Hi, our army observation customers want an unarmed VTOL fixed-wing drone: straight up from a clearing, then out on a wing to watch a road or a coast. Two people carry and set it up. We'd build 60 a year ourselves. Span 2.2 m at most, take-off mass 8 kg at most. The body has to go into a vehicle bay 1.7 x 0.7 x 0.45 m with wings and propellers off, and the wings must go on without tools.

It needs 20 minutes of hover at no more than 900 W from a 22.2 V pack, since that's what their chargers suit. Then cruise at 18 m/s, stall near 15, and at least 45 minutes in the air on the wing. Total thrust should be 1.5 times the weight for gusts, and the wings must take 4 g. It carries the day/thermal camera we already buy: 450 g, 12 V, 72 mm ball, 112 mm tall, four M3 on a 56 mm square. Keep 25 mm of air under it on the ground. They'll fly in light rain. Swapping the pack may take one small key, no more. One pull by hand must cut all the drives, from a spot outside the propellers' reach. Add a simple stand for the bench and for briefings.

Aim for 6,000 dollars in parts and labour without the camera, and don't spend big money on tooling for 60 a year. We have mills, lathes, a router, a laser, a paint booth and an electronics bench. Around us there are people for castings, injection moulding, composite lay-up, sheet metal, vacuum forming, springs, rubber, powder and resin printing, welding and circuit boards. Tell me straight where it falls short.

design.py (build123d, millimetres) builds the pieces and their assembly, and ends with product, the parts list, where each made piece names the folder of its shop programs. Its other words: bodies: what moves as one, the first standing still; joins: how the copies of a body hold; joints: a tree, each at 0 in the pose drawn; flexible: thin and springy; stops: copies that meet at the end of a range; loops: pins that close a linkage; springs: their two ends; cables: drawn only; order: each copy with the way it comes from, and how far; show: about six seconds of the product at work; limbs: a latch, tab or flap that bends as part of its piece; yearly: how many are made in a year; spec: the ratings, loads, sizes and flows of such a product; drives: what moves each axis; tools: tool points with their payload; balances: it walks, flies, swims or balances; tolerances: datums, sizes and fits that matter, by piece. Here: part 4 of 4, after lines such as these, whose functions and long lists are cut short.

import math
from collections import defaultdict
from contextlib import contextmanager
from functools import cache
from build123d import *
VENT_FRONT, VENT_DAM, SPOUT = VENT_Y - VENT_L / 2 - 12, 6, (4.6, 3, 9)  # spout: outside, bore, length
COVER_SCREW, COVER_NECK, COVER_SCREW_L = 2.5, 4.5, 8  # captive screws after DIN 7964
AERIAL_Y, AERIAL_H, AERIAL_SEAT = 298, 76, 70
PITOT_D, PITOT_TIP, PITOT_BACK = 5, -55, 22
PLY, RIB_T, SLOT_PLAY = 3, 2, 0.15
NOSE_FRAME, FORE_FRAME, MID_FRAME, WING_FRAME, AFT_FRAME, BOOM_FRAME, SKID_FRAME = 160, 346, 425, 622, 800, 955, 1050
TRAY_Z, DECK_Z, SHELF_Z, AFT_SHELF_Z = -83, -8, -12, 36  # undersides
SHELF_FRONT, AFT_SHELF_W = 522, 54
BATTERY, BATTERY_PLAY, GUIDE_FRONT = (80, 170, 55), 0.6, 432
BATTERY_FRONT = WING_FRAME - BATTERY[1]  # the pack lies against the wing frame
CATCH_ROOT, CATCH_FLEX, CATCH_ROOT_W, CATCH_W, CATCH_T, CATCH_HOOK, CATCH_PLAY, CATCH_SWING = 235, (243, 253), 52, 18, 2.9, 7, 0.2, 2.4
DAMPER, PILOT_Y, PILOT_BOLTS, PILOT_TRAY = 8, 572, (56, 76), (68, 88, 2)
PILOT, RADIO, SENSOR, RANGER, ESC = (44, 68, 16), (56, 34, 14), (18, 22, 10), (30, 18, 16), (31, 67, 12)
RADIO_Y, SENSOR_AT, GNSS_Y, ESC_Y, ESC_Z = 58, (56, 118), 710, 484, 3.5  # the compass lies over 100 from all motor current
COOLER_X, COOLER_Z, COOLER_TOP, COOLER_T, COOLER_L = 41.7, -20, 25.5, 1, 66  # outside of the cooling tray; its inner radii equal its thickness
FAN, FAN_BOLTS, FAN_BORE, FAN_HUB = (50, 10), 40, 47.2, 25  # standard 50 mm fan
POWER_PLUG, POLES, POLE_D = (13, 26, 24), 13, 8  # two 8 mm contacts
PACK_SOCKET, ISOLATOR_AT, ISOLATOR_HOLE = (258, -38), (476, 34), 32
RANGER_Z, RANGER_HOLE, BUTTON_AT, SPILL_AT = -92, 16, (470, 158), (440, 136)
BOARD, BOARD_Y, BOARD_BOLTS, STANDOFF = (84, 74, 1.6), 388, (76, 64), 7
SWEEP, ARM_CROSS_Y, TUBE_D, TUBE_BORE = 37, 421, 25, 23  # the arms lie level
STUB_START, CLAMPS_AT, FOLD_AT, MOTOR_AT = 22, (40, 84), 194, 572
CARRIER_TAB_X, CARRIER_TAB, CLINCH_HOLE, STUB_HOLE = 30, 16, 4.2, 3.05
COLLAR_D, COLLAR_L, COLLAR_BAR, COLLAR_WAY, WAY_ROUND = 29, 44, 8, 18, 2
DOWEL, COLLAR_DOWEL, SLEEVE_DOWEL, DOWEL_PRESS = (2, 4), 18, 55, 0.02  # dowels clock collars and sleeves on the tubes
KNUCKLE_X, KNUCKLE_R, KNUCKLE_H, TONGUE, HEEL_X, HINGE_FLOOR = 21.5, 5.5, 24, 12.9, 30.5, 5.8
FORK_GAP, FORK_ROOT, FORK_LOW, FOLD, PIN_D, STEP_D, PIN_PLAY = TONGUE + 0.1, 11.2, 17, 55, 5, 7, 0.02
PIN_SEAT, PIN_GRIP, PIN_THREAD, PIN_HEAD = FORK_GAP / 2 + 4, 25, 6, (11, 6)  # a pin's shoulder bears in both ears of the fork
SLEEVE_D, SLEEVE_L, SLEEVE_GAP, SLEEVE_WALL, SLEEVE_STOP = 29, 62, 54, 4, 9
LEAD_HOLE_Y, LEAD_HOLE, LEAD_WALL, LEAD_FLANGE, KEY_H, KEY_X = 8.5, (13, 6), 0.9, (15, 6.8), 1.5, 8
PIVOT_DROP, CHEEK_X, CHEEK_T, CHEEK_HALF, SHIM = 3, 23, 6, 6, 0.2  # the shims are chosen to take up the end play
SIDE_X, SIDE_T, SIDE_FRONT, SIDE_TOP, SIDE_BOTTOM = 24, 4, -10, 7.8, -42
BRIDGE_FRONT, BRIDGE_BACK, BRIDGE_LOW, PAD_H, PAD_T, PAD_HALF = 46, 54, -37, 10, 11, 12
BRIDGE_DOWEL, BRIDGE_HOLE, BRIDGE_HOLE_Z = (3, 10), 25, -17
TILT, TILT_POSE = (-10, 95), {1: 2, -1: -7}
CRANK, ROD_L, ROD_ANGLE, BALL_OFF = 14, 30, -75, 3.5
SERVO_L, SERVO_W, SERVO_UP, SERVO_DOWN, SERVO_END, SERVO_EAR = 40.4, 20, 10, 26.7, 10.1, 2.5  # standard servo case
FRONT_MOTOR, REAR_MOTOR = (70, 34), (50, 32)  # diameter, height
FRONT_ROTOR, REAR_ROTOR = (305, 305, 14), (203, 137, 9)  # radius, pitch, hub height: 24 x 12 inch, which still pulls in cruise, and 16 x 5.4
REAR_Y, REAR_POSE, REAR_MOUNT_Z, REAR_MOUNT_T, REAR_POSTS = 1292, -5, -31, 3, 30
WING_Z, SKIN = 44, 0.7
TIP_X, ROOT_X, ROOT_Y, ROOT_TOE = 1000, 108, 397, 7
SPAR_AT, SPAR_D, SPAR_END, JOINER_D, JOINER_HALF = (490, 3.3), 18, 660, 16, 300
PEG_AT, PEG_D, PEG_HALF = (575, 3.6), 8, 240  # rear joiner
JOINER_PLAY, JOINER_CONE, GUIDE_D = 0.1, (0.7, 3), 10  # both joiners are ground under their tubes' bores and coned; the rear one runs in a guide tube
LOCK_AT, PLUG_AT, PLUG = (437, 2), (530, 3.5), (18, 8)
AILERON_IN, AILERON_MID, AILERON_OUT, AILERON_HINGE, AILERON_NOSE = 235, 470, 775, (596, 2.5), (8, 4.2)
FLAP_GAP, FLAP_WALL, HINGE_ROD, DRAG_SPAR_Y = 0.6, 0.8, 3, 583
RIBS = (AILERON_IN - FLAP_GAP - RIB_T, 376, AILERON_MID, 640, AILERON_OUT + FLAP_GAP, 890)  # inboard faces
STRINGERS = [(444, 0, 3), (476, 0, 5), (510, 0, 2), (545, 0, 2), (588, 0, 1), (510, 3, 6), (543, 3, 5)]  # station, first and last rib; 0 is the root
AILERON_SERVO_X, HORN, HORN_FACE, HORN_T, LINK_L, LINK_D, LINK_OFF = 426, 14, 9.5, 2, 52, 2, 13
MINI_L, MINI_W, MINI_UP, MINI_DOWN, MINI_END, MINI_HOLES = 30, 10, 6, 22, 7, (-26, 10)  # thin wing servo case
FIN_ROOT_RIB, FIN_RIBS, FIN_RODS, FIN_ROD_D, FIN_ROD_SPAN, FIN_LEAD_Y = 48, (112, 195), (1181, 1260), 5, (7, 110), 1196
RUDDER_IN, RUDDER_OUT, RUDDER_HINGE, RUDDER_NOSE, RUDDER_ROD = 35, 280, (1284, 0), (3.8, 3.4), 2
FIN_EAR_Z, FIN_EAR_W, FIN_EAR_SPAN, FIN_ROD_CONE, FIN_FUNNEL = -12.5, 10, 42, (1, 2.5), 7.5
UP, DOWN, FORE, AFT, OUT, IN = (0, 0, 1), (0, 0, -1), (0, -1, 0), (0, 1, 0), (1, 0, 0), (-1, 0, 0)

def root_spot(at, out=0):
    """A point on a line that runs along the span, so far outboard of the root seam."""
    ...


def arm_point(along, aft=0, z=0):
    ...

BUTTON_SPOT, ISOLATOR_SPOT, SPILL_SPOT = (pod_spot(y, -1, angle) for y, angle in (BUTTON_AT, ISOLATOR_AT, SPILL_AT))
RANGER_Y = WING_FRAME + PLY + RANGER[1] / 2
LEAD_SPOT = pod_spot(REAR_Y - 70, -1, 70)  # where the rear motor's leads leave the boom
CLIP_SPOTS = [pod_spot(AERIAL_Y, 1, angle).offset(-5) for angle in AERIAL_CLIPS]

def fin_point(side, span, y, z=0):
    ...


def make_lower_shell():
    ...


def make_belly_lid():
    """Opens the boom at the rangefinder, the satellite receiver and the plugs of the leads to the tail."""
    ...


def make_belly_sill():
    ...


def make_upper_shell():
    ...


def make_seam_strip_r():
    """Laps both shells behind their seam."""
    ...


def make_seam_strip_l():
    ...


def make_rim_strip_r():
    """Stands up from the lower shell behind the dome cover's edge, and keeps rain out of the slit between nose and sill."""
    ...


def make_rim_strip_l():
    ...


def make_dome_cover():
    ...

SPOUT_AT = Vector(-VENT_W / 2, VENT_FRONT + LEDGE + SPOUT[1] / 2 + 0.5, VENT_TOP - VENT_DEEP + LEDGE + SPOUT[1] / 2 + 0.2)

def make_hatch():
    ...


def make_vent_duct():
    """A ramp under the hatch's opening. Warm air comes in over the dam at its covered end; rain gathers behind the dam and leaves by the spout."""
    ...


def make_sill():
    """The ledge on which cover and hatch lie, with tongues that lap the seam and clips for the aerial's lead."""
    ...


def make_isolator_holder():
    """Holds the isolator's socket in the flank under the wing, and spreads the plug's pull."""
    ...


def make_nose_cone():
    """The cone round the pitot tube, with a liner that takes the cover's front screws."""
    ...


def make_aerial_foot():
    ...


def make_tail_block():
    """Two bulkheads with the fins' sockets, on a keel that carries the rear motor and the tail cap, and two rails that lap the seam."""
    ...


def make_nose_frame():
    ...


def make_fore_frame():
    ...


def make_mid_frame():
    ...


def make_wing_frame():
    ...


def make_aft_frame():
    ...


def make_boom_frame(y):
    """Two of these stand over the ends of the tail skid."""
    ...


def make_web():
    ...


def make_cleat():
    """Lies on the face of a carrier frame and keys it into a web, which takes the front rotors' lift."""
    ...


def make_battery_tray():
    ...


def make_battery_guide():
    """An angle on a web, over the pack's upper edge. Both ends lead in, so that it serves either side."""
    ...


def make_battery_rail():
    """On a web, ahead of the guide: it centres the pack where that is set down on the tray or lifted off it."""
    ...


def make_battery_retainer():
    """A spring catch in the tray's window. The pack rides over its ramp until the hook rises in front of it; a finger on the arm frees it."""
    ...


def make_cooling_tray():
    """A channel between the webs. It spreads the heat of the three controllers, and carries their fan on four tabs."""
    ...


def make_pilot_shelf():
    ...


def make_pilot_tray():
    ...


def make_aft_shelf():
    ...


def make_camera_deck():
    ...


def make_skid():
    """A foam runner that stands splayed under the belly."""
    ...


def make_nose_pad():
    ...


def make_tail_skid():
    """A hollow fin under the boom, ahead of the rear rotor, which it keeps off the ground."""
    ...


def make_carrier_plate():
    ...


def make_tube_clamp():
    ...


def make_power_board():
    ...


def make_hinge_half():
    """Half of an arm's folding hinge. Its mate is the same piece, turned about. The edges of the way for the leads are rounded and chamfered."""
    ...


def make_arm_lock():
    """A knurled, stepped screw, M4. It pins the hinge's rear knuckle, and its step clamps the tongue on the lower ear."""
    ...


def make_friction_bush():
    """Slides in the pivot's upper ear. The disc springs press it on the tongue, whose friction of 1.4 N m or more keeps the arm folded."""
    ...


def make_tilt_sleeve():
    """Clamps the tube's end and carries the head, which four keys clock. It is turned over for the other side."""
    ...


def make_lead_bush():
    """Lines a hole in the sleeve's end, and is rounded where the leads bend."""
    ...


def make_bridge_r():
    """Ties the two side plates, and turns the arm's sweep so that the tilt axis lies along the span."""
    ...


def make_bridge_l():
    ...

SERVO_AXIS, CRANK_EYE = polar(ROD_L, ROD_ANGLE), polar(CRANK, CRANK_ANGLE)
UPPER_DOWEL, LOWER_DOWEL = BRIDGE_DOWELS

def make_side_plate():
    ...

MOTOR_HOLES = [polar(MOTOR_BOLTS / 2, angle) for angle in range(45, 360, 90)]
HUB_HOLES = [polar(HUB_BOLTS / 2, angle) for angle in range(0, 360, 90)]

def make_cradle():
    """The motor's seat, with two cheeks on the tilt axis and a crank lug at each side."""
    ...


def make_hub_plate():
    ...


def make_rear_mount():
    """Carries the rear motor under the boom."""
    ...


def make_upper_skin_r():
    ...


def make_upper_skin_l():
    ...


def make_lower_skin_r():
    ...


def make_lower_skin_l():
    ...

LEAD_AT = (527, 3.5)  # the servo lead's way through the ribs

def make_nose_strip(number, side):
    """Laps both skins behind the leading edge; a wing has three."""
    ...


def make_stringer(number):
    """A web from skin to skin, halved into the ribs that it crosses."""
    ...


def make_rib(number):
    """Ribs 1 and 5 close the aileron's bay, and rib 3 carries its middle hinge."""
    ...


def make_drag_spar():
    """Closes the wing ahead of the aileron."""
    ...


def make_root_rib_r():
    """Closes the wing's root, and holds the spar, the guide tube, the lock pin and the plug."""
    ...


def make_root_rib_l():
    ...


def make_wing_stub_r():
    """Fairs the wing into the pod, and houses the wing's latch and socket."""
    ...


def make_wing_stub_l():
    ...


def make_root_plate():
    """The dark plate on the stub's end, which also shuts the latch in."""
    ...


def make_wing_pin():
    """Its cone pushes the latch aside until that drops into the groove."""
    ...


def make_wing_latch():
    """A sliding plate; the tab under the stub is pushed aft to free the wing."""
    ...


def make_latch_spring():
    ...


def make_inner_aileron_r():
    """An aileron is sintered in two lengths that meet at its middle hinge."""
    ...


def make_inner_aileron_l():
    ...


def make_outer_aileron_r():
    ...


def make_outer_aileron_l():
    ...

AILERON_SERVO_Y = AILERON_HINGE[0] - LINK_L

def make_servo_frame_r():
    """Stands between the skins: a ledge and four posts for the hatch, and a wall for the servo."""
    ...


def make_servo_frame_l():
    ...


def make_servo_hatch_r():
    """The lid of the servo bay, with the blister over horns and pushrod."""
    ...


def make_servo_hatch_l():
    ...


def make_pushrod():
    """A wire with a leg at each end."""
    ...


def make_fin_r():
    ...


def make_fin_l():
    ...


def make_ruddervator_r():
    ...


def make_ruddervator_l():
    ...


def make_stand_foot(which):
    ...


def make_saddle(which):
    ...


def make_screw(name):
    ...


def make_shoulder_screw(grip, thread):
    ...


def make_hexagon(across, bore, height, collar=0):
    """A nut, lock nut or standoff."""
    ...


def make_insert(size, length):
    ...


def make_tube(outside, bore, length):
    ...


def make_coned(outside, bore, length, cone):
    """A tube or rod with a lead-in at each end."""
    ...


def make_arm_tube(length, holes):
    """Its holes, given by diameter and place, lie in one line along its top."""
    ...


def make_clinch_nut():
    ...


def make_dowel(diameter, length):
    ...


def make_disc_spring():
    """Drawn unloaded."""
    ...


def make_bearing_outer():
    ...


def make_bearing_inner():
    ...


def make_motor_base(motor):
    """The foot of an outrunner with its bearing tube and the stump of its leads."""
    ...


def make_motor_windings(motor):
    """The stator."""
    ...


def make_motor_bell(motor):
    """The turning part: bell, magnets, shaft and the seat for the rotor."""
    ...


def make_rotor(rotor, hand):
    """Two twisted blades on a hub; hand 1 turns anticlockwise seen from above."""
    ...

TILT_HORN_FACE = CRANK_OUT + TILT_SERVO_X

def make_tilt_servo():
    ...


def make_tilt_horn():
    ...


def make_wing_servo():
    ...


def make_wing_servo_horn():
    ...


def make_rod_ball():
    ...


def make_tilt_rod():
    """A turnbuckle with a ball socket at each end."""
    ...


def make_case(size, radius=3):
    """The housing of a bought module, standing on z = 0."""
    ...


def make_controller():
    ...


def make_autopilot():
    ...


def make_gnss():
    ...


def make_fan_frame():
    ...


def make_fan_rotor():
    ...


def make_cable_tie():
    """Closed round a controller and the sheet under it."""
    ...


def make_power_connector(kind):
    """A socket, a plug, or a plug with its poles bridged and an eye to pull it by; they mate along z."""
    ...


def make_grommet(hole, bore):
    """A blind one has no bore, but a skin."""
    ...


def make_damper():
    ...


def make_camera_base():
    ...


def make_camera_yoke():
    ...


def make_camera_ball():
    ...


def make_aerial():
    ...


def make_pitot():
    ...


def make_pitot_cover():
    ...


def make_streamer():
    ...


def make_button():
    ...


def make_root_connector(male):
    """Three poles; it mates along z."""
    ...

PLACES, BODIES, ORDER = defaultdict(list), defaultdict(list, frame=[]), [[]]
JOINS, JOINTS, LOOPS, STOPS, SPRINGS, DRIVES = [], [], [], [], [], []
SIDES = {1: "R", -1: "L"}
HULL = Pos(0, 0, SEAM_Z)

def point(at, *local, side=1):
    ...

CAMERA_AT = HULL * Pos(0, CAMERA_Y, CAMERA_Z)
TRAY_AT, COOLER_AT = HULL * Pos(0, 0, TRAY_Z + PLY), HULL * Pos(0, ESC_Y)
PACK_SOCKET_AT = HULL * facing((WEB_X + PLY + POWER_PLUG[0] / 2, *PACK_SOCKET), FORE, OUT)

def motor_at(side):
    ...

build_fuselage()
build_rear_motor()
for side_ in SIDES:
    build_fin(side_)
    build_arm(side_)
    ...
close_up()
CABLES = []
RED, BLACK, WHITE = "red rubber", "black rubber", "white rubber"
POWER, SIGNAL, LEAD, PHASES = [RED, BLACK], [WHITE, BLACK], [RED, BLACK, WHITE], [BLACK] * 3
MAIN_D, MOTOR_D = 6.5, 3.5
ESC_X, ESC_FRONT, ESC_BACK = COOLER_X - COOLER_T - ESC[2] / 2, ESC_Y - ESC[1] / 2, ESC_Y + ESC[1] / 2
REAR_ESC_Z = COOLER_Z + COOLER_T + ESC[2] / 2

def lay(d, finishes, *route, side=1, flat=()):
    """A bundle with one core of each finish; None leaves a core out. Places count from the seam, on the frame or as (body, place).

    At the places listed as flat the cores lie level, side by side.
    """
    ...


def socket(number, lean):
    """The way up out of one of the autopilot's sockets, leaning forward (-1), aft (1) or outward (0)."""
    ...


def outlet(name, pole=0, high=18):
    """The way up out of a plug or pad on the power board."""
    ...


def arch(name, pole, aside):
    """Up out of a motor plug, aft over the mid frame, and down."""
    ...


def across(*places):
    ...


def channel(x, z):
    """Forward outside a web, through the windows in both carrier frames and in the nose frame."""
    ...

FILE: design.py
def lay_supply():
    loop = [(28, BATTERY_FRONT, -62), (30, 380, -72), (28, 300, -76), (18, 262, -77)]
    lay(2, ["red fabric"], *(("battery", at) for at in (*loop, (0, 250, -77), *across(*loop[::-1]))))  # the pack is drawn out by this cord
    (plug_x, plug_y, _), deep = point(PACK_SOCKET_AT), POWER_PLUG[2]
    plus_z, minus_z = PACK_SOCKET[1] - POLES / 2, PACK_SOCKET[1] + POLES / 2
    for finish, z in ((RED, plus_z), (BLACK, minus_z)):
        lay(MAIN_D, [finish], ("battery", (8, BATTERY_FRONT, z - 10)), (8, 330, z - 10), (6, 226, z - 14), (13, 199, z - 15), (32, 191, z - 15), (49, 203, z - 12),
            (plug_x + 1, 224, z - 3), (plug_x, plug_y - 14, z))
    lay(MAIN_D, [BLACK], (plug_x, plug_y + deep, minus_z), (plug_x, 298, minus_z + 5), (54, 314, -4), (56, 330, 26), (45, 343, 50), (22, 354, 60), (4, 358, 48), *outlet("minus", high=10)[::-1])
    inlet, away = (ISOLATOR_SPOT.from_local_coords((-POWER_PLUG[0] / 2, y, 5 - deep)) for y in (-POLES / 2, POLES / 2))
    lay(MAIN_D, [RED], (plug_x, plug_y + deep, plus_z), (58, 308, plus_z), *channel(69, -48)[2::-1], inlet - Vector(0, 10), inlet)
    lay(MAIN_D, [RED], away, away + Vector(2, -16, 6), (74, 441, -20), (69, 436, 10), (61, 426, 37), (47, 400, 54), (22, 380, 61), (4, 374, 48), *outlet("plus", high=10)[::-1])
    for pole, finish in ((-1, RED), (1, BLACK)):
        x = -3.6 * pole
        for side, s in SIDES.items():
            lay(MOTOR_D, [finish], *arch(f"motor {s}", x, side * 7), (side * (ESC_X - 1) + x / 2, 440, 23), (side * ESC_X + x / 2, ESC_FRONT, 12))
        lay(MOTOR_D, [finish], *arch("rear motor", x, -x / 2), (x / 2, 440, 0), (x / 2, 443, -8), (x / 2, ESC_FRONT, REAR_ESC_Z))
    lay(1.4, POWER, *outlet("5 V", high=12), (39, 380, 46), (40, 420, 44), (40, 450, 32), (33, 490, 31), (16, 530, 33), *socket(2, -1)[::-1])
    lay(1.8, POWER, *outlet("servos", high=12), (39, 402, 43), (41, 425, 49), (40, 455, 37), (37, 490, 34), (18, 535, 37), *socket(3, -1)[::-1])
    lay(1.2, LEAD, *across(*outlet("sense", high=10)), (37, 412, 43), (40, 450, 32), (33, 490, 31), (16, 530, 33), *socket(2, -1)[::-1], side=-1)
    lay(1.2, POWER, *outlet("12 V", 2, 8), (-12, 376, 44), (-10, 417, 44), (-9, 440, 28), (-6, ESC_Y - FAN[0] / 2, COOLER_TOP - FAN[1]))
    lay(1.4, POWER, *across(*outlet("12 V", high=8)), (26, 362, 44), (50, 350, 34), (64, 328, -4), *channel(66, -32)[3:], (60, 104, -20), (56, 84, -6), (44, RADIO_Y + 8, 2),
        (RADIO[0] / 2, RADIO_Y + 4, 2), side=-1)


def lay_side(side):
    s = SIDES[side]
    arm, wing, head = f"arm {s}", f"wing {s}", arm_point(MOTOR_AT, z=-PIVOT_DROP)
    stump = (HULL.inverse() * motor_at(side) * Pos(-FRONT_MOTOR[0] / 2 - 8, 0, 4.2)).position

    def through_arm(way):
        inside = [arm_point(along, z=4 * way) for along in (STUB_START, 100, FOLD_AT - 30)]
        ends = [(FOLD_AT + 30, 4), (MOTOR_AT - 130, 6), *((MOTOR_AT - SLEEVE_GAP + out, LEAD_HOLE_Y) for out in (-14, -SLEEVE_WALL, KEY_H))]
        return [*inside, *((arm, arm_point(along, z=z * way)) for along, z in ends)]

    inside = through_arm(1)
    # The phases' loop, which lets the head tilt
    loop = [(arm, head + Vector(at)) for at in ((-36, 13, 9), (-40.5, 4.5, -18.5), (-59, 20, -21))] + [(f"tilt {s}", stump + Vector(at)) for at in ((-24, 22, -28), (-16, 4, -5), (0, 0, 0))]
    lay(MOTOR_D, PHASES, (ESC_X, ESC_BACK, 11), (31, 527, 10.5), (21.5, 531, 10), (12, 527, 9), (8, ESC_BACK, 8), (8, 470, 6), (8, 430, 4), *inside, *loop, side=side, flat=inside[-3:])
    to_servo = [(arm, head + Vector(at)) for at in ((-34, 27, -8), (-24, 24, -10.5), (-4, 22, -13.5), (9, 14, -20), (12, 0, -28), (9.5, -7, -30), (4, -7.5, -31.5), (1, SERVO_AXIS[0] - SERVO_END, -32))]
    lay(1.2, [None, None, WHITE], *socket(1, -1), (25, 522, 29), (29, 490, 29), (27, 452, 28), (18, 444, 8), (12, 434, -4), (10, 422, -4), *through_arm(-1), *to_servo, side=side)
    lay(1.2, [*POWER, None], (ESC_X, ESC_FRONT, -3), (28, 441, -4), (17, 440, -4), (12, 434, -4), (10, 422, -4), *through_arm(-1), *to_servo, side=side)
    lay(1, SIGNAL, *socket(0, -1), (22, 518, 29), (26, 490, 29), (24, 452, 28), (26, 444, 14), (32, 444, 5), (ESC_X, ESC_FRONT, 2), side=side)
    plug = root_spot(PLUG_AT) + Vector(0, 0, WING_Z)
    lay(1.2, LEAD, *socket(5, 0), (24, 560, 35), (30, 534, 46), (44, plug.Y, plug.Z), plug - Vector(10, 0), side=side)
    in_wing = [plug + Vector(10, 0), *((x, LEAD_AT[0], WING_Z + LEAD_AT[1]) for x in (180, RIBS[0], RIBS[1])), (AILERON_SERVO_X - MINI_DOWN, AILERON_SERVO_Y - 17, WING_Z + AILERON_HINGE[1])]
    lay(1.2, LEAD, *((wing, at) for at in in_wing), side=side)
    in_fin = [fin_point(1, span, FIN_LEAD_Y + y) for span, y in ((24, 0), (FIN_ROOT_RIB, 0), (72, 1), (83, 11), (FIN_ROOT_RIB + MINI_DOWN, 21))]
    in_boom = [(10, WING_FRAME, 26), (10, GNSS_Y, 16), (8, AFT_FRAME, 16), (4, SKID_FRAME, 18), (2, FIN_RODS[0] - 12, 21), (2, FIN_RODS[0] + 1, 18), (7, FIN_LEAD_Y - 4, 11)]
    lay(1.2, LEAD, *socket(8, 1), *in_boom, *in_fin, side=side)


def lay_equipment():
    start = [(0, y, z) for y, z in ((ESC_BACK, -15.5), (SHELF_FRONT + 10, -16), (WING_FRAME - 12, -16), (WING_FRAME + 4, -17))]
    down = [LEAD_SPOT.offset(out).origin + Vector(0, aft) for aft, out in ((-12, -17), (-1, -5), (1, 4))]
    end = [(13, REAR_Y - 34, REAR_MOUNT_Z - 8), (12, REAR_Y - 21.5, REAR_MOUNT_Z - 5.2)]
    in_belly = [(0, 660, -52), (0, GNSS_Y, -70), (0, 765, -56), (2, AFT_FRAME, -44), (6, BOOM_FRAME, -20), (8, SKID_FRAME, -15), (8, FIN_RODS[0] - 12, -22), (8, FIN_RODS[0] + 4, -22)]
    lay(MOTOR_D, PHASES, *start, *in_belly, *down, (13, REAR_Y - 55, -45), *end, flat=start + end)
    lay(1, SIGNAL, *socket(7, 0), (27, 570, 24), (27, 540, 11), (21, 526, 2), (14, 522, -6), (10, ESC_BACK, -9), side=-1)
    lay(1.2, [*LEAD, WHITE], *socket(7, 1), (8, WING_FRAME, 50), (4, 660, 48), (0, GNSS_Y - 25, AFT_SHELF_Z + PLY + 5))
    lay(1.2, LEAD, *socket(6, 0), (24, 604, 24), (26, WING_FRAME, 18), (28, 642, 0), (26, 646, -30), (12, 638, -60), (6, RANGER_Y, RANGER_Z + RANGER[2]))
    lay(1, SIGNAL, *socket(6, 0), (44, 578, 18), (57, 545, 2), (58, 492, -24), *across(*(BUTTON_SPOT.offset(out).origin for out in (-22, -12))), side=-1)
    lay(1.2, LEAD, *socket(4, 0), (44, 556, 16), (52, 510, -8), (54, 462, -26), *channel(68, -33)[:3], (70, 250, -33), *channel(68, -33)[4:], (63, 146, -16), (60, 139, -3),
        (SENSOR_AT[0], SENSOR_AT[1] + SENSOR[1] / 2, 0))
    lay(1.2, LEAD, *socket(3, 0), (44, 553, 18), (54, 510, 0), (64, 462, -18), *channel(70, -34), (63, 102, -20), (58, 82, -6), (45, RADIO_Y + 2, 2), (RADIO[0] / 2, RADIO_Y - 2, 2), side=-1)
    under = DECK_Z - DAMPER
    lay(1.2, LEAD, *socket(4, 0), (44, 558, 15), (52, 510, -4), (61, 462, -22), *channel(68, -38), (52, 126, -16), (30, 118, -11.5), (14, 116, -11), (8, 115, under), side=-1)
    lay(1.2, LEAD, (RADIO[0] / 2, RADIO_Y + 11, 1), (42, 73, 1), (50, 84, -6), (44, 98, -12), (28, 104, -11.5), (14, 105, -11), (8, 105, under), side=-1)
    clips = [spot.from_local_coords((0, end, 0)) for spot in CLIP_SPOTS for end in (-3, 3)]
    lay(2.5, [BLACK], (3, AERIAL_Y, AERIAL_SEAT - 4.6), (25, AERIAL_Y, 66), *across(*clips), (88, 284, -12), *channel(74, -38)[3:], (66, 98, -20), (61, 79, -6), (47, RADIO_Y - 4, 2),
        (RADIO[0] / 2, RADIO_Y - 9, 2), side=-1)  # coaxial, with an angled plug at the aerial
    lay(2.2, ["clear"] * 2, (0, PITOT_BACK, 0), (11, 34, 0), (33, 38, 1), (50, 62, 1), (SENSOR_AT[0], SENSOR_AT[1] - SENSOR[1] / 2, 0))  # hoses for total and static pressure
    spout = SPOUT_AT + Vector(IN) * SPOUT[2]
    lay(6, ["clear"], spout, spout + Vector(-12, 0, -2), (-52, 432, 42), (-54, 440, -10), (-54, 440, -44), *(SPILL_SPOT.offset(out).origin for out in (-12, -3, 3)))  # the vent's drain falls all the way


lay_supply()
for side_ in SIDES:
    lay_side(side_)
lay_equipment()


# ======== What the pieces are

GREY, DARK, ALLOY, STAINLESS = "#c4c9d6 paint", "#26272b plastic", "aluminium 6061-T6", "stainless steel 303"
STUB_L, ARM_L = FOLD_AT - COLLAR_BAR - STUB_START, MOTOR_AT - SLEEVE_GAP - SLEEVE_STOP - FOLD_AT - COLLAR_BAR
STUB_HOLES = (STUB_HOLE, CLAMPS_AT[0] - STUB_START), (DOWEL[0] + PIN_PLAY, STUB_L + COLLAR_BAR - COLLAR_DOWEL)
ARM_HOLES = (DOWEL[0] + PIN_PLAY, COLLAR_DOWEL - COLLAR_BAR), (DOWEL[0] + PIN_PLAY, ARM_L + SLEEVE_STOP - SLEEVE_DOWEL)
SPAR_L, GUIDE_L, FIN_ROD_L = round(SPAR_END - root_spot(SPAR_AT, 4).X), round(PEG_HALF + 5 - root_spot(PEG_AT, 4).X), FIN_ROD_SPAN[1] - FIN_ROD_SPAN[0]
TIP_SPAR_L = RIBS[5] + RIB_T - RIBS[2] + 2
HINGE_ROD_L, RUDDER_ROD_L = round(RIBS[4] + RIB_T - RIBS[0]) + 2, RUDDER_OUT + 9 - RUDDER_IN
FRONT_UNIT = "brushless outrunner motor 70 x 34, 240 rpm/V, 22.2 V, 900 W peak"
REAR_UNIT = "brushless outrunner motor 50 x 32, 500 rpm/V, 22.2 V, 900 W peak"
TILT_UNIT = "standard-size brushless servo 80 g, steel gears, 7.4 V, 5.4 N m stall, with eyelets and 25-tooth aluminium horn"
WING_UNIT = "thin wing servo 10 mm, metal-geared, 7.4 V, 0.6 N m stall, with horn"
CAMERA_UNIT = "daylight and thermal camera on a gimbal with pan and tilt motors, 12 V 8 W"
FAN_UNIT, CONTACTS = "axial fan 50 x 50 x 10, 12 V, 18 m3/h", "two 8 mm contacts, keyed, anti-spark, 110 A, 300 A for seconds"
ROD_UNIT, BEARING_UNIT, COVER_UNIT = "turnbuckle link with two metal M3 ball ends", "flanged ball bearing MF115ZZ 5 x 11 x 4", "pitot cover with streamer"


def made(material, finish, *names, **more):
    return {name: {"folder": name.lower().replace(" ", "_"), "material": material, "finish": finish, **more} for name in names}


def bought(name, material, finish, grams, *threads):
    return {"bought": name, "material": material, "finish": finish, "grams": grams, **({"threads": list(threads)} if threads else {})}


def thread(d, start, end, male=False, pitch=None):
    return {"male": male, "d": d, "pitch": pitch or {3: 0.5, 4: 0.7}[d], "from": list(start), "to": list(end)}


def carbon(outside, bore, length, work=""):
    name = f"carbon tube {outside:g} x {bore} x {length}" if bore else f"carbon rod {outside} x {length}"
    return bought(name + work, "carbon fibre", "#17181a plastic", round(1.5e-3 * math.pi / 4 * (outside ** 2 - bore ** 2) * length, 1))


def motor_pieces(kind, unit, motor, base, stator, bell):
    return {f"{kind} motor base": bought(unit, "aluminium", "black paint", base, *(thread(3, (x, y, 0), (x, y, 4)) for x, y in MOTOR_HOLES)),
            f"{kind} motor stator": bought(unit, "copper", "copper", stator),
            f"{kind} motor bell": bought(unit, "aluminium", "black paint", bell, *(thread(3, (x, y, motor[1]), (x, y, motor[1] - 6.5)) for x, y in HUB_HOLES)),
            f"{kind} motor bearing": bought(unit, "steel", "steel", 2.5)}


if __name__ == "__main__":
    assembly = Compound(children=[
        *[at * make_lower_shell() for at in PLACES["Lower shell"]],  # Lower shell
        *[at * make_upper_shell() for at in PLACES["Upper shell"]],  # Upper shell
        *[at * make_seam_strip_r() for at in PLACES["Seam strip R"]],  # Seam strip R
        *[at * make_seam_strip_l() for at in PLACES["Seam strip L"]],  # Seam strip L
        *[at * make_rim_strip_r() for at in PLACES["Rim strip R"]],  # Rim strip R
        *[at * make_rim_strip_l() for at in PLACES["Rim strip L"]],  # Rim strip L
        *[at * make_dome_cover() for at in PLACES["Dome cover"]],  # Dome cover
        *[at * make_hatch() for at in PLACES["Hatch"]],  # Hatch
        *[at * make_belly_lid() for at in PLACES["Belly lid"]],  # Belly lid
        *[at * make_belly_sill() for at in PLACES["Belly sill"]],  # Belly sill
        *[at * make_battery_guide() for at in PLACES["Battery guide"]],  # Battery guide
        *[at * make_battery_rail() for at in PLACES["Battery rail"]],  # Battery rail
        *[at * make_battery_retainer() for at in PLACES["Battery retainer"]],  # Battery retainer
        *[at * make_vent_duct() for at in PLACES["Vent duct"]],  # Vent duct
        *[at * make_sill() for at in PLACES["Sill"]],  # Sill
        *[at * make_isolator_holder() for at in PLACES["Isolator holder"]],  # Isolator holder
        *[at * make_nose_cone() for at in PLACES["Nose cone"]],  # Nose cone
        *[at * make_aerial_foot() for at in PLACES["Aerial foot"]],  # Aerial foot
        *[at * make_tail_block() for at in PLACES["Tail block"]],  # Tail block
        *[at * make_nose_frame() for at in PLACES["Nose frame"]],  # Nose frame
        *[at * make_fore_frame() for at in PLACES["Fore frame"]],  # Fore frame
        *[at * make_mid_frame() for at in PLACES["Mid frame"]],  # Mid frame
        *[at * make_wing_frame() for at in PLACES["Wing frame"]],  # Wing frame
        *[at * make_aft_frame() for at in PLACES["Aft frame"]],  # Aft frame
        *[at * make_boom_frame(BOOM_FRAME) for at in PLACES["Boom frame"]],  # Boom frame
        *[at * make_boom_frame(SKID_FRAME) for at in PLACES["Skid frame"]],  # Skid frame
        *[at * make_web() for at in PLACES["Web"]],  # Web
        *[at * make_cleat() for at in PLACES["Cleat"]],  # Cleat
        *[at * make_battery_tray() for at in PLACES["Battery tray"]],  # Battery tray
        *[at * make_cooling_tray() for at in PLACES["Cooling tray"]],  # Cooling tray
        *[at * make_pilot_shelf() for at in PLACES["Pilot shelf"]],  # Pilot shelf
        *[at * make_pilot_tray() for at in PLACES["Pilot tray"]],  # Pilot tray
        *[at * make_aft_shelf() for at in PLACES["Aft shelf"]],  # Aft shelf
        *[at * make_camera_deck() for at in PLACES["Camera deck"]],  # Camera deck
        *[at * make_skid() for at in PLACES["Skid"]],  # Skid
        *[at * make_nose_pad() for at in PLACES["Nose pad"]],  # Nose pad
        *[at * make_tail_skid() for at in PLACES["Tail skid"]],  # Tail skid
        *[at * make_carrier_plate() for at in PLACES["Carrier plate"]],  # Carrier plate
        *[at * make_tube_clamp() for at in PLACES["Tube clamp"]],  # Tube clamp
        *[at * make_hinge_half() for at in PLACES["Hinge half"]],  # Hinge half
        *[at * make_tilt_sleeve() for at in PLACES["Tilt sleeve"]],  # Tilt sleeve
        *[at * make_bridge_r() for at in PLACES["Bridge R"]],  # Bridge R
        *[at * make_bridge_l() for at in PLACES["Bridge L"]],  # Bridge L
        *[at * make_side_plate() for at in PLACES["Side plate"]],  # Side plate
        *[at * make_cradle() for at in PLACES["Cradle"]],  # Cradle
        *[at * make_hub_plate() for at in PLACES["Hub plate"]],  # Hub plate
        *[at * make_rear_mount() for at in PLACES["Rear mount"]],  # Rear mount
        *[at * make_power_board() for at in PLACES["Power board"]],  # Power board
        *[at * make_arm_lock() for at in PLACES["Arm lock"]],  # Arm lock
        *[at * make_friction_bush() for at in PLACES["Friction bush"]],  # Friction bush
        *[at * make_lead_bush() for at in PLACES["Lead bush"]],  # Lead bush
        *[at * make_upper_skin_r() for at in PLACES["Upper skin R"]],  # Upper skin R
        *[at * make_upper_skin_l() for at in PLACES["Upper skin L"]],  # Upper skin L
        *[at * make_lower_skin_r() for at in PLACES["Lower skin R"]],  # Lower skin R
        *[at * make_lower_skin_l() for at in PLACES["Lower skin L"]],  # Lower skin L
        *[at * make_rib(1) for at in PLACES["Rib 1"]],  # Rib 1
        *[at * make_rib(2) for at in PLACES["Rib 2"]],  # Rib 2
        *[at * make_rib(3) for at in PLACES["Rib 3"]],  # Rib 3
        *[at * make_rib(4) for at in PLACES["Rib 4"]],  # Rib 4
        *[at * make_rib(5) for at in PLACES["Rib 5"]],  # Rib 5
        *[at * make_rib(6) for at in PLACES["Rib 6"]],  # Rib 6
        *[at * make_drag_spar() for at in PLACES["Drag spar"]],  # Drag spar
        *[at * make_stringer(1) for at in PLACES["Stringer 1"]],  # Stringer 1
        *[at * make_stringer(2) for at in PLACES["Stringer 2"]],  # Stringer 2
        *[at * make_stringer(3) for at in PLACES["Stringer 3"]],  # Stringer 3
        *[at * make_stringer(4) for at in PLACES["Stringer 4"]],  # Stringer 4
        *[at * make_stringer(5) for at in PLACES["Stringer 5"]],  # Stringer 5
        *[at * make_stringer(6) for at in PLACES["Stringer 6"]],  # Stringer 6
        *[at * make_stringer(7) for at in PLACES["Stringer 7"]],  # Stringer 7
        *[at * make_nose_strip(1, 1) for at in PLACES["Nose strip 1 R"]],  # Nose strip 1 R
        *[at * make_nose_strip(1, -1) for at in PLACES["Nose strip 1 L"]],  # Nose strip 1 L
        *[at * make_nose_strip(2, 1) for at in PLACES["Nose strip 2 R"]],  # Nose strip 2 R
        *[at * make_nose_strip(2, -1) for at in PLACES["Nose strip 2 L"]],  # Nose strip 2 L
        *[at * make_nose_strip(3, 1) for at in PLACES["Nose strip 3 R"]],  # Nose strip 3 R
        *[at * make_nose_strip(3, -1) for at in PLACES["Nose strip 3 L"]],  # Nose strip 3 L
        *[at * make_root_rib_r() for at in PLACES["Root rib R"]],  # Root rib R
        *[at * make_root_rib_l() for at in PLACES["Root rib L"]],  # Root rib L
        *[at * make_wing_stub_r() for at in PLACES["Wing stub R"]],  # Wing stub R
        *[at * make_wing_stub_l() for at in PLACES["Wing stub L"]],  # Wing stub L
        *[at * make_inner_aileron_r() for at in PLACES["Inner aileron R"]],  # Inner aileron R
        *[at * make_inner_aileron_l() for at in PLACES["Inner aileron L"]],  # Inner aileron L
        *[at * make_outer_aileron_r() for at in PLACES["Outer aileron R"]],  # Outer aileron R
        *[at * make_outer_aileron_l() for at in PLACES["Outer aileron L"]],  # Outer aileron L
        *[at * make_servo_frame_r() for at in PLACES["Servo frame R"]],  # Servo frame R
        *[at * make_servo_frame_l() for at in PLACES["Servo frame L"]],  # Servo frame L
        *[at * make_servo_hatch_r() for at in PLACES["Servo hatch R"]],  # Servo hatch R
        *[at * make_servo_hatch_l() for at in PLACES["Servo hatch L"]],  # Servo hatch L
        *[at * make_fin_r() for at in PLACES["Fin R"]],  # Fin R
        *[at * make_fin_l() for at in PLACES["Fin L"]],  # Fin L
        *[at * make_ruddervator_r() for at in PLACES["Ruddervator R"]],  # Ruddervator R
        *[at * make_ruddervator_l() for at in PLACES["Ruddervator L"]],  # Ruddervator L
        *[at * make_root_plate() for at in PLACES["Root plate"]],  # Root plate
        *[at * make_wing_pin() for at in PLACES["Wing pin"]],  # Wing pin
        *[at * make_wing_latch() for at in PLACES["Wing latch"]],  # Wing latch
        *[at * make_latch_spring() for at in PLACES["Latch spring"]],  # Latch spring
        *[at * make_pushrod() for at in PLACES["Pushrod"]],  # Pushrod
        *[at * make_stand_foot("Front") for at in PLACES["Stand foot"]],  # Stand foot
        *[at * make_stand_foot("Rear") for at in PLACES["Rear foot"]],  # Rear foot
        *[at * make_saddle("Front") for at in PLACES["Front saddle"]],  # Front saddle
        *[at * make_saddle("Rear") for at in PLACES["Rear saddle"]],  # Rear saddle
        *[at * make_arm_tube(STUB_L, STUB_HOLES) for at in PLACES["Arm stub"]],  # Arm stub
        *[at * make_arm_tube(ARM_L, ARM_HOLES) for at in PLACES["Arm tube"]],  # Arm tube
        *[at * make_tube(SPAR_D, JOINER_D, SPAR_L) for at in PLACES["Spar"]],  # Spar

        *[at * make_tube(GUIDE_D, PEG_D, GUIDE_L) for at in PLACES["Guide tube"]],  # Guide tube
        *[at * make_coned(JOINER_D - JOINER_PLAY, JOINER_D - 2, 2 * JOINER_HALF, JOINER_CONE) for at in PLACES["Main joiner"]],  # Main joiner
        *[at * make_coned(PEG_D - JOINER_PLAY, PEG_D - 2, 2 * PEG_HALF, JOINER_CONE) for at in PLACES["Rear joiner"]],  # Rear joiner
        *[at * make_tube(PEG_D, PEG_D - 2, TIP_SPAR_L) for at in PLACES["Tip spar"]],  # Tip spar
        *[at * make_coned(FIN_ROD_D, 0, FIN_ROD_L, FIN_ROD_CONE) for at in PLACES["Fin rod"]],  # Fin rod
        *[at * make_tube(HINGE_ROD, 0, HINGE_ROD_L) for at in PLACES["Aileron hinge rod"]],  # Aileron hinge rod
        *[at * make_tube(RUDDER_ROD, 0, RUDDER_ROD_L) for at in PLACES["Ruddervator hinge rod"]],  # Ruddervator hinge rod
        *[at * make_motor_base(FRONT_MOTOR) for at in PLACES["Front motor base"]],  # Front motor base
        *[at * make_motor_windings(FRONT_MOTOR) for at in PLACES["Front motor stator"]],  # Front motor stator
        *[at * make_motor_bell(FRONT_MOTOR) for at in PLACES["Front motor bell"]],  # Front motor bell
        *[at * make_tube(13, 6.06, 4) for at in PLACES["Front motor bearing"]],  # Front motor bearing
        *[at * make_motor_base(REAR_MOTOR) for at in PLACES["Rear motor base"]],  # Rear motor base
        *[at * make_motor_windings(REAR_MOTOR) for at in PLACES["Rear motor stator"]],  # Rear motor stator
        *[at * make_motor_bell(REAR_MOTOR) for at in PLACES["Rear motor bell"]],  # Rear motor bell
        *[at * make_tube(13, 6.06, 4) for at in PLACES["Rear motor bearing"]],  # Rear motor bearing
        *[at * make_rotor(FRONT_ROTOR, 1) for at in PLACES["Front rotor R"]],  # Front rotor R
        *[at * make_rotor(FRONT_ROTOR, -1) for at in PLACES["Front rotor L"]],  # Front rotor L
        *[at * make_rotor(REAR_ROTOR, 1) for at in PLACES["Rear rotor"]],  # Rear rotor
        *[at * make_controller() for at in PLACES["Motor controller"]],  # Motor controller
        *[at * make_cable_tie() for at in PLACES["Cable tie"]],  # Cable tie
        *[at * make_fan_frame() for at in PLACES["Fan frame"]],  # Fan frame
        *[at * make_fan_rotor() for at in PLACES["Fan rotor"]],  # Fan rotor
        *[at * make_tilt_servo() for at in PLACES["Tilt servo"]],  # Tilt servo
        *[at * make_tilt_horn() for at in PLACES["Tilt horn"]],  # Tilt horn
        *[at * make_tilt_rod() for at in PLACES["Tilt rod"]],  # Tilt rod
        *[at * make_rod_ball() for at in PLACES["Rod ball"]],  # Rod ball
        *[at * make_bearing_outer() for at in PLACES["Bearing outer ring"]],  # Bearing outer ring
        *[at * make_bearing_inner() for at in PLACES["Bearing inner ring"]],  # Bearing inner ring
        *[at * make_wing_servo() for at in PLACES["Wing servo"]],  # Wing servo
        *[at * make_wing_servo_horn() for at in PLACES["Wing servo horn"]],  # Wing servo horn
        *[at * make_tube(4.5, LINK_D + 0.05, 2.3) for at in PLACES["Rod keeper"]],  # Rod keeper
        *[at * make_case(BATTERY) for at in PLACES["Battery"]],  # Battery
        *[at * make_power_connector("socket") for at in PLACES["Power socket"]],  # Power socket
        *[at * make_power_connector("plug") for at in PLACES["Pack plug"]],  # Pack plug
        *[at * make_power_connector("loop") for at in PLACES["Isolator plug"]],  # Isolator plug
        *[at * make_grommet(12, 8) for at in PLACES["Grommet"]],  # Grommet
        *[at * make_grommet(10, 0) for at in PLACES["Blind grommet"]],  # Blind grommet
        *[at * make_autopilot() for at in PLACES["Autopilot"]],  # Autopilot
        *[at * make_case(RADIO) for at in PLACES["Radio"]],  # Radio
        *[at * make_case(SENSOR) for at in PLACES["Airspeed sensor"]],  # Airspeed sensor
        *[at * make_case(RANGER) for at in PLACES["Rangefinder"]],  # Rangefinder
        *[at * make_gnss() for at in PLACES["Satellite receiver"]],  # Satellite receiver
        *[at * make_camera_base() for at in PLACES["Camera base"]],  # Camera base
        *[at * make_camera_yoke() for at in PLACES["Camera yoke"]],  # Camera yoke
        *[at * make_camera_ball() for at in PLACES["Camera ball"]],  # Camera ball
        *[at * make_damper() for at in PLACES["Damper"]],  # Damper
        *[at * make_aerial() for at in PLACES["Aerial"]],  # Aerial
        *[at * make_hexagon(8, 6, 2.5) for at in PLACES["Aerial nut"]],  # Aerial nut
        *[at * make_button() for at in PLACES["Arming button"]],  # Arming button
        *[at * make_hexagon(11, 8, 2.5) for at in PLACES["Button nut"]],  # Button nut
        *[at * make_pitot() for at in PLACES["Pitot tube"]],  # Pitot tube
        *[at * make_pitot_cover() for at in PLACES["Pitot cover"]],  # Pitot cover
        *[at * make_streamer() for at in PLACES["Streamer"]],  # Streamer
        *[at * make_root_connector(True) for at in PLACES["Root plug"]],  # Root plug
        *[at * make_root_connector(False) for at in PLACES["Root socket"]],  # Root socket
        *[at * make_shoulder_screw(PIN_GRIP, PIN_THREAD) for at in PLACES["Hinge pin"]],  # Hinge pin
        *[at * make_disc_spring() for at in PLACES["Disc spring"]],  # Disc spring
        *[at * make_shoulder_screw(6, CHEEK_T) for at in PLACES["Pivot screw"]],  # Pivot screw
        *[at * make_hexagon(5.5, 3, STANDOFF) for at in PLACES["Standoff"]],  # Standoff
        *[at * make_tube(7, 5.05, SHIM) for at in PLACES["Pivot shim"]],  # Pivot shim
        *[at * make_screw("SERVO 2.2x6.5") for at in PLACES["Servo screw"]],  # Servo screw
        *[at * make_tube(PIN_HEAD[0], STEP_D + 0.2, 0.5) for at in PLACES["Wave washer"]],  # Wave washer
        *[at * make_tube(7, 3.2, 0.5) for at in PLACES["Washer M3"]],  # Washer M3
        *[at * make_dowel(*DOWEL) for at in PLACES["Dowel 2x4"]],  # Dowel 2x4
        *[at * make_dowel(*BRIDGE_DOWEL) for at in PLACES["Dowel 3x10"]],  # Dowel 3x10
        *[at * make_clinch_nut() for at in PLACES["Clinch nut M3"]],  # Clinch nut M3
        *[at * make_hexagon(5.5, 3, 2.4, 1.6) for at in PLACES["Lock nut M3"]],  # Lock nut M3
        *[at * make_insert(2, 3) for at in PLACES["Insert M2"]],  # Insert M2
        *[at * make_insert(COVER_SCREW, 4) for at in PLACES["Insert M2.5"]],  # Insert M2.5
        *[at * make_insert(3, 4) for at in PLACES["Insert M3"]],  # Insert M3
        *[at * make_screw("TAPPING 2.2x6.5") for at in PLACES["Tapping screw"]],  # Tapping screw
        *[at * make_screw("ISO7380 M3x5") for at in PLACES["Button screw M3x5"]],  # Button screw M3x5
        *[at * make_screw("ISO7380 M3x6") for at in PLACES["Button screw M3x6"]],  # Button screw M3x6
        *[at * make_screw("ISO7380 M3x8") for at in PLACES["Button screw M3x8"]],  # Button screw M3x8
        *[at * make_screw("ISO7380 M3x10") for at in PLACES["Button screw M3x10"]],  # Button screw M3x10
        *[at * make_screw("ISO7380 M3x12") for at in PLACES["Button screw M3x12"]],  # Button screw M3x12
        *[at * make_screw("ISO4762 M3x6") for at in PLACES["Cap screw M3x6"]],  # Cap screw M3x6
        *[at * make_screw("ISO4762 M3x10") for at in PLACES["Cap screw M3x10"]],  # Cap screw M3x10
        *[at * make_screw("ISO4762 M3x16") for at in PLACES["Cap screw M3x16"]],  # Cap screw M3x16
        *[at * make_screw("ISO4762 M3x25") for at in PLACES["Cap screw M3x25"]],  # Cap screw M3x25
        *[at * make_screw("ISO4762 M3x40") for at in PLACES["Cap screw M3x40"]],  # Cap screw M3x40
        *[at * make_screw("ISO4762 M4x12") for at in PLACES["Cap screw M4x12"]],  # Cap screw M4x12
        *[at * make_screw("ISO10642 M3x6") for at in PLACES["Countersunk screw M3x6"]],  # Countersunk screw M3x6
        *[at * make_screw("ISO7045 M2x5") for at in PLACES["Pan screw M2x5"]],  # Pan screw M2x5
        *[at * make_screw("ISO7045 M2x14") for at in PLACES["Pan screw M2x14"]],  # Pan screw M2x14
        *[at * make_screw("DIN7964 M2.5x8") for at in PLACES["Captive screw"]],  # Captive screw
    ])

product = {
    "name": "Tilt-rotor observation aircraft",
    "yearly": 60,
    "pieces": {
        **made("ABS", GREY, "Lower shell", "Upper shell", "Dome cover", "Upper skin R", "Upper skin L", "Lower skin R", "Lower skin L"),
        **made("ABS", "white plastic", "Seam strip R", "Seam strip L", "Rim strip R", "Rim strip L", "Drag spar", *(f"Stringer {k + 1}" for k in range(len(STRINGERS)))),
        **made("PA12", GREY, "Hatch", "Belly lid", "Nose cone", "Tail block", "Wing stub R", "Wing stub L", "Inner aileron R", "Inner aileron L",
               "Outer aileron R", "Outer aileron L", "Servo hatch R", "Servo hatch L", "Fin R", "Fin L", "Ruddervator R", "Ruddervator L", "Tail skid"),
        **made("PA12", DARK, "Belly sill", "Battery guide", "Battery rail", "Battery retainer", "Vent duct", "Sill", "Root rib R", "Root rib L",
               "Servo frame R", "Servo frame L", "Isolator holder", "Lead bush"),
        **made("PA12", "white plastic", "Aerial foot", *(f"Nose strip {k} {s}" for k in (1, 2, 3) for s in SIDES.values())),
        **made("plywood", "birch", "Nose frame", "Fore frame", "Mid frame", "Wing frame", "Aft frame", "Boom frame", "Skid frame", "Web", "Cleat",
               "Battery tray", "Pilot shelf", "Pilot tray", "Aft shelf", "Camera deck", "Rib 1", "Rib 2", "Rib 3", "Rib 4", "Rib 5", "Rib 6"),
        **made("foam", "dark grey rubber", "Skid", "Nose pad"),
        **made(ALLOY, "aluminium", "Carrier plate", "Tube clamp", "Tilt sleeve", "Bridge R", "Bridge L", "Side plate", "Cradle", "Hub plate",
               "Rear mount"),
        **made("aluminium 5052-H32", "aluminium", "Cooling tray"),
        **made("FR4", "green plastic", "Power board"),
        **made(STAINLESS, "stainless steel", "Wing pin", "Friction bush"),
        **made("plywood", "black paint", "Root plate"),
        **made("stainless steel 304", "stainless steel", "Wing latch", "Latch spring", "Pushrod"),
        **made("acrylic", "clear", "Stand foot", "Rear foot", "Front saddle", "Rear saddle"),
        **made(ALLOY, "aluminium", "Hinge half", threads=[thread(4, (KNUCKLE_X, -PIN_SEAT, 0), (KNUCKLE_X, -FORK_LOW, 0))]),
        **made(STAINLESS, "stainless steel", "Arm lock", threads=[thread(4, (0, 0, -1.6), (0, 0, -PIN_THREAD), True)]),
        "Arm stub": carbon(TUBE_D, TUBE_BORE, STUB_L, ", drilled"),
        "Arm tube": carbon(TUBE_D, TUBE_BORE, ARM_L, ", drilled"),
        "Spar": carbon(SPAR_D, JOINER_D, SPAR_L, ", rolled on a mandrel, bore +0.05/-0"),
        "Guide tube": carbon(GUIDE_D, PEG_D, GUIDE_L, ", rolled on a mandrel, bore +0.05/-0"),
        "Main joiner": carbon(JOINER_D - JOINER_PLAY, JOINER_D - 2, 2 * JOINER_HALF, ", ground to +-0.03, ends coned"),
        "Rear joiner": carbon(PEG_D - JOINER_PLAY, PEG_D - 2, 2 * PEG_HALF, ", ground to +-0.03, ends coned"),
        "Tip spar": carbon(PEG_D, PEG_D - 2, TIP_SPAR_L),
        "Fin rod": carbon(FIN_ROD_D, 0, FIN_ROD_L, ", ends coned"),
        "Aileron hinge rod": carbon(HINGE_ROD, 0, HINGE_ROD_L),
        "Ruddervator hinge rod": carbon(RUDDER_ROD, 0, RUDDER_ROD_L),
        **motor_pieces("Front", FRONT_UNIT, FRONT_MOTOR, 22, 108, 65),
        **motor_pieces("Rear", REAR_UNIT, REAR_MOTOR, 18, 85, 52),
        "Front rotor R": bought("carbon propeller 24 x 12, anticlockwise", "carbon fibre", "#34363a plastic", 60),
        "Front rotor L": bought("carbon propeller 24 x 12, clockwise", "carbon fibre", "#34363a plastic", 60),
        "Rear rotor": bought("carbon propeller 16 x 5.4, anticlockwise", "carbon fibre", "#55585e plastic", 25),
        "Motor controller": bought("brushless motor controller 6S 50 A, with 7.4 V 8 A regulator", "aluminium", "black paint", 45),
        "Cable tie": {**bought("cable tie 3.6 x 140, nylon, 180 N", "PA66", "white plastic", 0.71), "flexible": True},
        "Fan frame": bought(FAN_UNIT, "PBT-GF30", "black plastic", 13.9),
        "Fan rotor": bought(FAN_UNIT, "PBT-GF30", "dark grey plastic", 9.6),
        "Tilt servo": bought(TILT_UNIT, "aluminium", "black plastic", 76),
        "Tilt horn": bought(TILT_UNIT, "aluminium", "aluminium", 4, thread(3, (CRANK, 0, TILT_HORN_FACE), (CRANK, 0, TILT_HORN_FACE - 4))),
        "Tilt rod": bought(ROD_UNIT, "aluminium", "black paint", 2.5),
        "Rod ball": bought(ROD_UNIT, "brass", "brass", 0.8),
        "Bearing outer ring": bought(BEARING_UNIT, "stainless steel", "stainless steel", 1.1),
        "Bearing inner ring": bought(BEARING_UNIT, "stainless steel", "stainless steel", 0.6),
        "Wing servo": bought(WING_UNIT, "aluminium", "black plastic", 22),
        "Wing servo horn": bought(WING_UNIT, "PA6", "white plastic", 1),
        "Rod keeper": bought("keeper for 2 mm rod", "PA6", "white plastic", 0.1),
        "Battery": bought("lithium-ion battery pack 6S 22.2 V 16 Ah, with protection board, 175 A main fuse, thermistor, pull cord and 8 AWG leads", "lithium cells", "#22304a plastic", 1600),
        "Power socket": bought(f"power socket, {CONTACTS}", "PA66", "black plastic", 15),
        "Pack plug": bought(f"power plug, {CONTACTS}", "PA66", "black plastic", 14),
        "Isolator plug": bought(f"arming plug with bridged poles and pull ring, {CONTACTS}", "PA66", "dark grey plastic", 18),
        "Grommet": {**bought("rubber grommet for a 12 mm hole, 12 x 8, 1.5 mm panel", "rubber", "black rubber", 0.91), "flexible": True},
        "Blind grommet": {**bought("rubber grommet, blind, for a 10 mm hole, 10 x 7, 1.5 mm panel", "rubber", "black rubber", 0.72), "flexible": True},
        "Autopilot": bought("flight controller board in a case, 5 V 2.5 W", "ABS", "dark grey plastic", 38),
        "Radio": bought("data and video radio 12 V 6 W", "aluminium", "aluminium", 42),
        "Airspeed sensor": bought("differential pressure sensor 5 V", "ABS", "black plastic", 5),
        "Rangefinder": bought("laser rangefinder 5 V 0.5 W", "ABS", "black plastic", 10),
        "Satellite receiver": bought("satellite receiver with compass 5 V", "ABS", "black plastic", 30),
        "Camera base": bought(CAMERA_UNIT, "aluminium", "black paint", 130),
        "Camera yoke": bought(CAMERA_UNIT, "aluminium", "black paint", 80),
        "Camera ball": bought(CAMERA_UNIT, "aluminium", "dark grey paint", 240),
        "Damper": bought("vibration damper 8 x 8, M3 both ends", "silicone", "black rubber", 1,
                         thread(3, (0, 0, 0), (0, 0, DAMPER / 2 - 0.3)), thread(3, (0, 0, DAMPER), (0, 0, DAMPER / 2 + 0.3))),
        "Aerial": bought("whip aerial with bulkhead stud", "TPU", "black plastic", 9, thread(6, (0, 0, 0), (0, 0, -19), True, 0.75)),
        "Aerial nut": bought("panel nut M6 x 0.75", "brass", "brass", 0.6, thread(6, (0, 0, 0), (0, 0, 2.5), pitch=0.75)),
        "Arming button": bought("arming push button 8 mm with lamp", "stainless steel", "black plastic", 4, thread(8, (0, 0, 0), (0, 0, -12), True, 0.75)),
        "Button nut": bought("panel nut M8 x 0.75", "brass", "brass", 1, thread(8, (0, 0, 0), (0, 0, 2.5), pitch=0.75)),
        "Pitot tube": bought("pitot-static tube 5 x 77", "aluminium", "black paint", 4),
        "Pitot cover": bought(COVER_UNIT, "silicone", "#3a1c1c rubber", 1),
        "Streamer": bought(COVER_UNIT, "fabric", "#d0281e fabric", 1),
        "Root plug": bought("three-pole wing plug, keyed", "PA6", "green plastic", 2),
        "Root socket": bought("three-pole wing socket, keyed", "PA6", "green plastic", 2),
        "Hinge pin": bought("shoulder screw 5 x 25, M4", "stainless steel", "stainless steel", 5.7, thread(4, (0, 0, 0), (0, 0, -PIN_THREAD), True)),
        "Disc spring": {**bought("disc spring DIN 2093 A, 10 x 5.2 x 0.5, 325 N", "spring steel", "blackened steel", 0.22), "flexible": True},
        "Wave washer": {**bought("wave spring washer 7.2 x 11 x 0.5", "stainless steel", "stainless steel", 0.2), "flexible": True},
        "Captive screw": bought("captive button screw M2.5 x 8, waisted after DIN 7964", "stainless steel", "stainless steel", 0.35,
                                thread(COVER_SCREW, (0, 0, -COVER_NECK), (0, 0, -COVER_SCREW_L), True, 0.45)),
        "Pivot screw": bought("shoulder screw 5 x 6, M4", "stainless steel", "stainless steel", 2.7, thread(4, (0, 0, 0), (0, 0, -CHEEK_T), True)),
        "Pivot shim": bought("shim 5 x 7 x 0.2", "stainless steel", "stainless steel", 0.03),
        "Servo screw": bought("socket-head servo screw 2.2 x 6.5, self-tapping", "stainless steel", "stainless steel", 0.3, thread(2.2, (0, 0, 0), (0, 0, -6.5), True, -0.8)),
        "Standoff": bought("brass spacer M3 x 7, tapped through", "brass", "brass", 1.15,
                           thread(3, (0, 0, 0), (0, 0, STANDOFF / 2)), thread(3, (0, 0, STANDOFF), (0, 0, STANDOFF / 2))),
        "Washer M3": {"bought": "ISO7089 M3"},
        "Dowel 2x4": {"bought": "ISO2338 2x4"},
        "Dowel 3x10": {"bought": "ISO2338 3x10"},
        "Clinch nut M3": {"bought": "CLINCH M3"},
        "Lock nut M3": {"bought": "ISO10511 M3"},
        "Insert M2": {"bought": "INSERT M2x3"},
        "Insert M2.5": {"bought": "INSERT M2.5x4"},
        "Insert M3": {"bought": "INSERT M3x4"},
        "Tapping screw": {"bought": "TAPPING 2.2x6.5"},
        "Button screw M3x5": {"bought": "ISO7380 M3x5"},
        "Button screw M3x6": {"bought": "ISO7380 M3x6"},
        "Button screw M3x8": {"bought": "ISO7380 M3x8"},
        "Button screw M3x10": {"bought": "ISO7380 M3x10"},
        "Button screw M3x12": {"bought": "ISO7380 M3x12"},
        "Cap screw M3x6": {"bought": "ISO4762 M3x6"},
        "Cap screw M3x10": {"bought": "ISO4762 M3x10"},
        "Cap screw M3x16": {"bought": "ISO4762 M3x16"},
        "Cap screw M3x25": {"bought": "ISO4762 M3x25"},
        "Cap screw M3x40": {"bought": "ISO4762 M3x40"},
        "Cap screw M4x12": {"bought": "ISO4762 M4x12"},
        "Countersunk screw M3x6": {"bought": "ISO10642 M3x6"},
        "Pan screw M2x5": {"bought": "ISO7045 M2x5"},
        "Pan screw M2x14": {"bought": "ISO7045 M2x14"},
    },
    "bodies": dict(BODIES),
    "joins": JOINS,
    "joints": JOINTS,
    "loops": LOOPS,
    "stops": STOPS,
    "springs": SPRINGS,
    "limbs": [{"name": "battery catch", "of": "Battery retainer-1", "at": point(TRAY_AT, 0, sum(CATCH_FLEX) / 2, -CATCH_PLAY - CATCH_T / 2), "axis": list(IN), "range": [0, CATCH_SWING],
               "box": [[-CATCH_ROOT_W, sum(CATCH_FLEX) / 2, -12], [CATCH_ROOT_W, BATTERY_FRONT + 18, CATCH_HOOK + 1]]}],
    "drives": DRIVES,
    "cables": CABLES,
    "order": ORDER[0],
    "tolerances": {"Side plate": {"datums": [[BRIDGE_FRONT, BRIDGE_HOLE_Z, 0], [*UPPER_DOWEL, SIDE_T / 2], [0, 0, SIDE_T / 2]]}},  # face, dowel hole, bearing seat
    "balances": True,
    "tools": [{"on": "Camera ball-1", "at": point(CAMERA_AT), "payload_kg": 0}],
    "show": [
        {"move": {"aileron R": 22, "aileron L": -28, "ruddervator R": 28, "ruddervator L": -20, "camera pan": -60, "camera tilt": 40}, "seconds": 1},
        {"move": {"aileron R": 0, "aileron L": 0, "ruddervator R": 0, "ruddervator L": 0, "tilt R": -TILT_POSE[1], "tilt L": -TILT_POSE[-1]}, "seconds": 0.8},
        {"move": {"rotor R": 720, "rotor L": -720, "rear rotor": 1080, "fan": 1080, "camera pan": 60}, "seconds": 1.6, "steady": True},
        {"move": {"rotor R": 1440, "rotor L": -1440, "rear rotor": 1440, "fan": 2160, "tilt R": 90 - TILT_POSE[1], "tilt L": 90 - TILT_POSE[-1]}, "seconds": 1.6, "steady": True},
        {"move": {"rotor R": 2160, "rotor L": -2160, "camera pan": 0, "camera tilt": 80}, "seconds": 1.4, "steady": True},
    ],
    "spec": {"size": [2 * TIP_X, None, None], "grams": 7560, "volts": 22.2, "watts": 900, "run_hours": 0.33,  # in hover; the mass is an estimate, with the stand
             "loads": [{"on": copy_, "newtons": newtons, "way": list(UP)}  # full thrust, and each wing at 4 g
                       for copy_, newtons in (("Front motor bell-1", 43), ("Front motor bell-2", 43), ("Rear motor bell-1", 40), ("Spar-1", 100), ("Spar-2", 100))]},
}
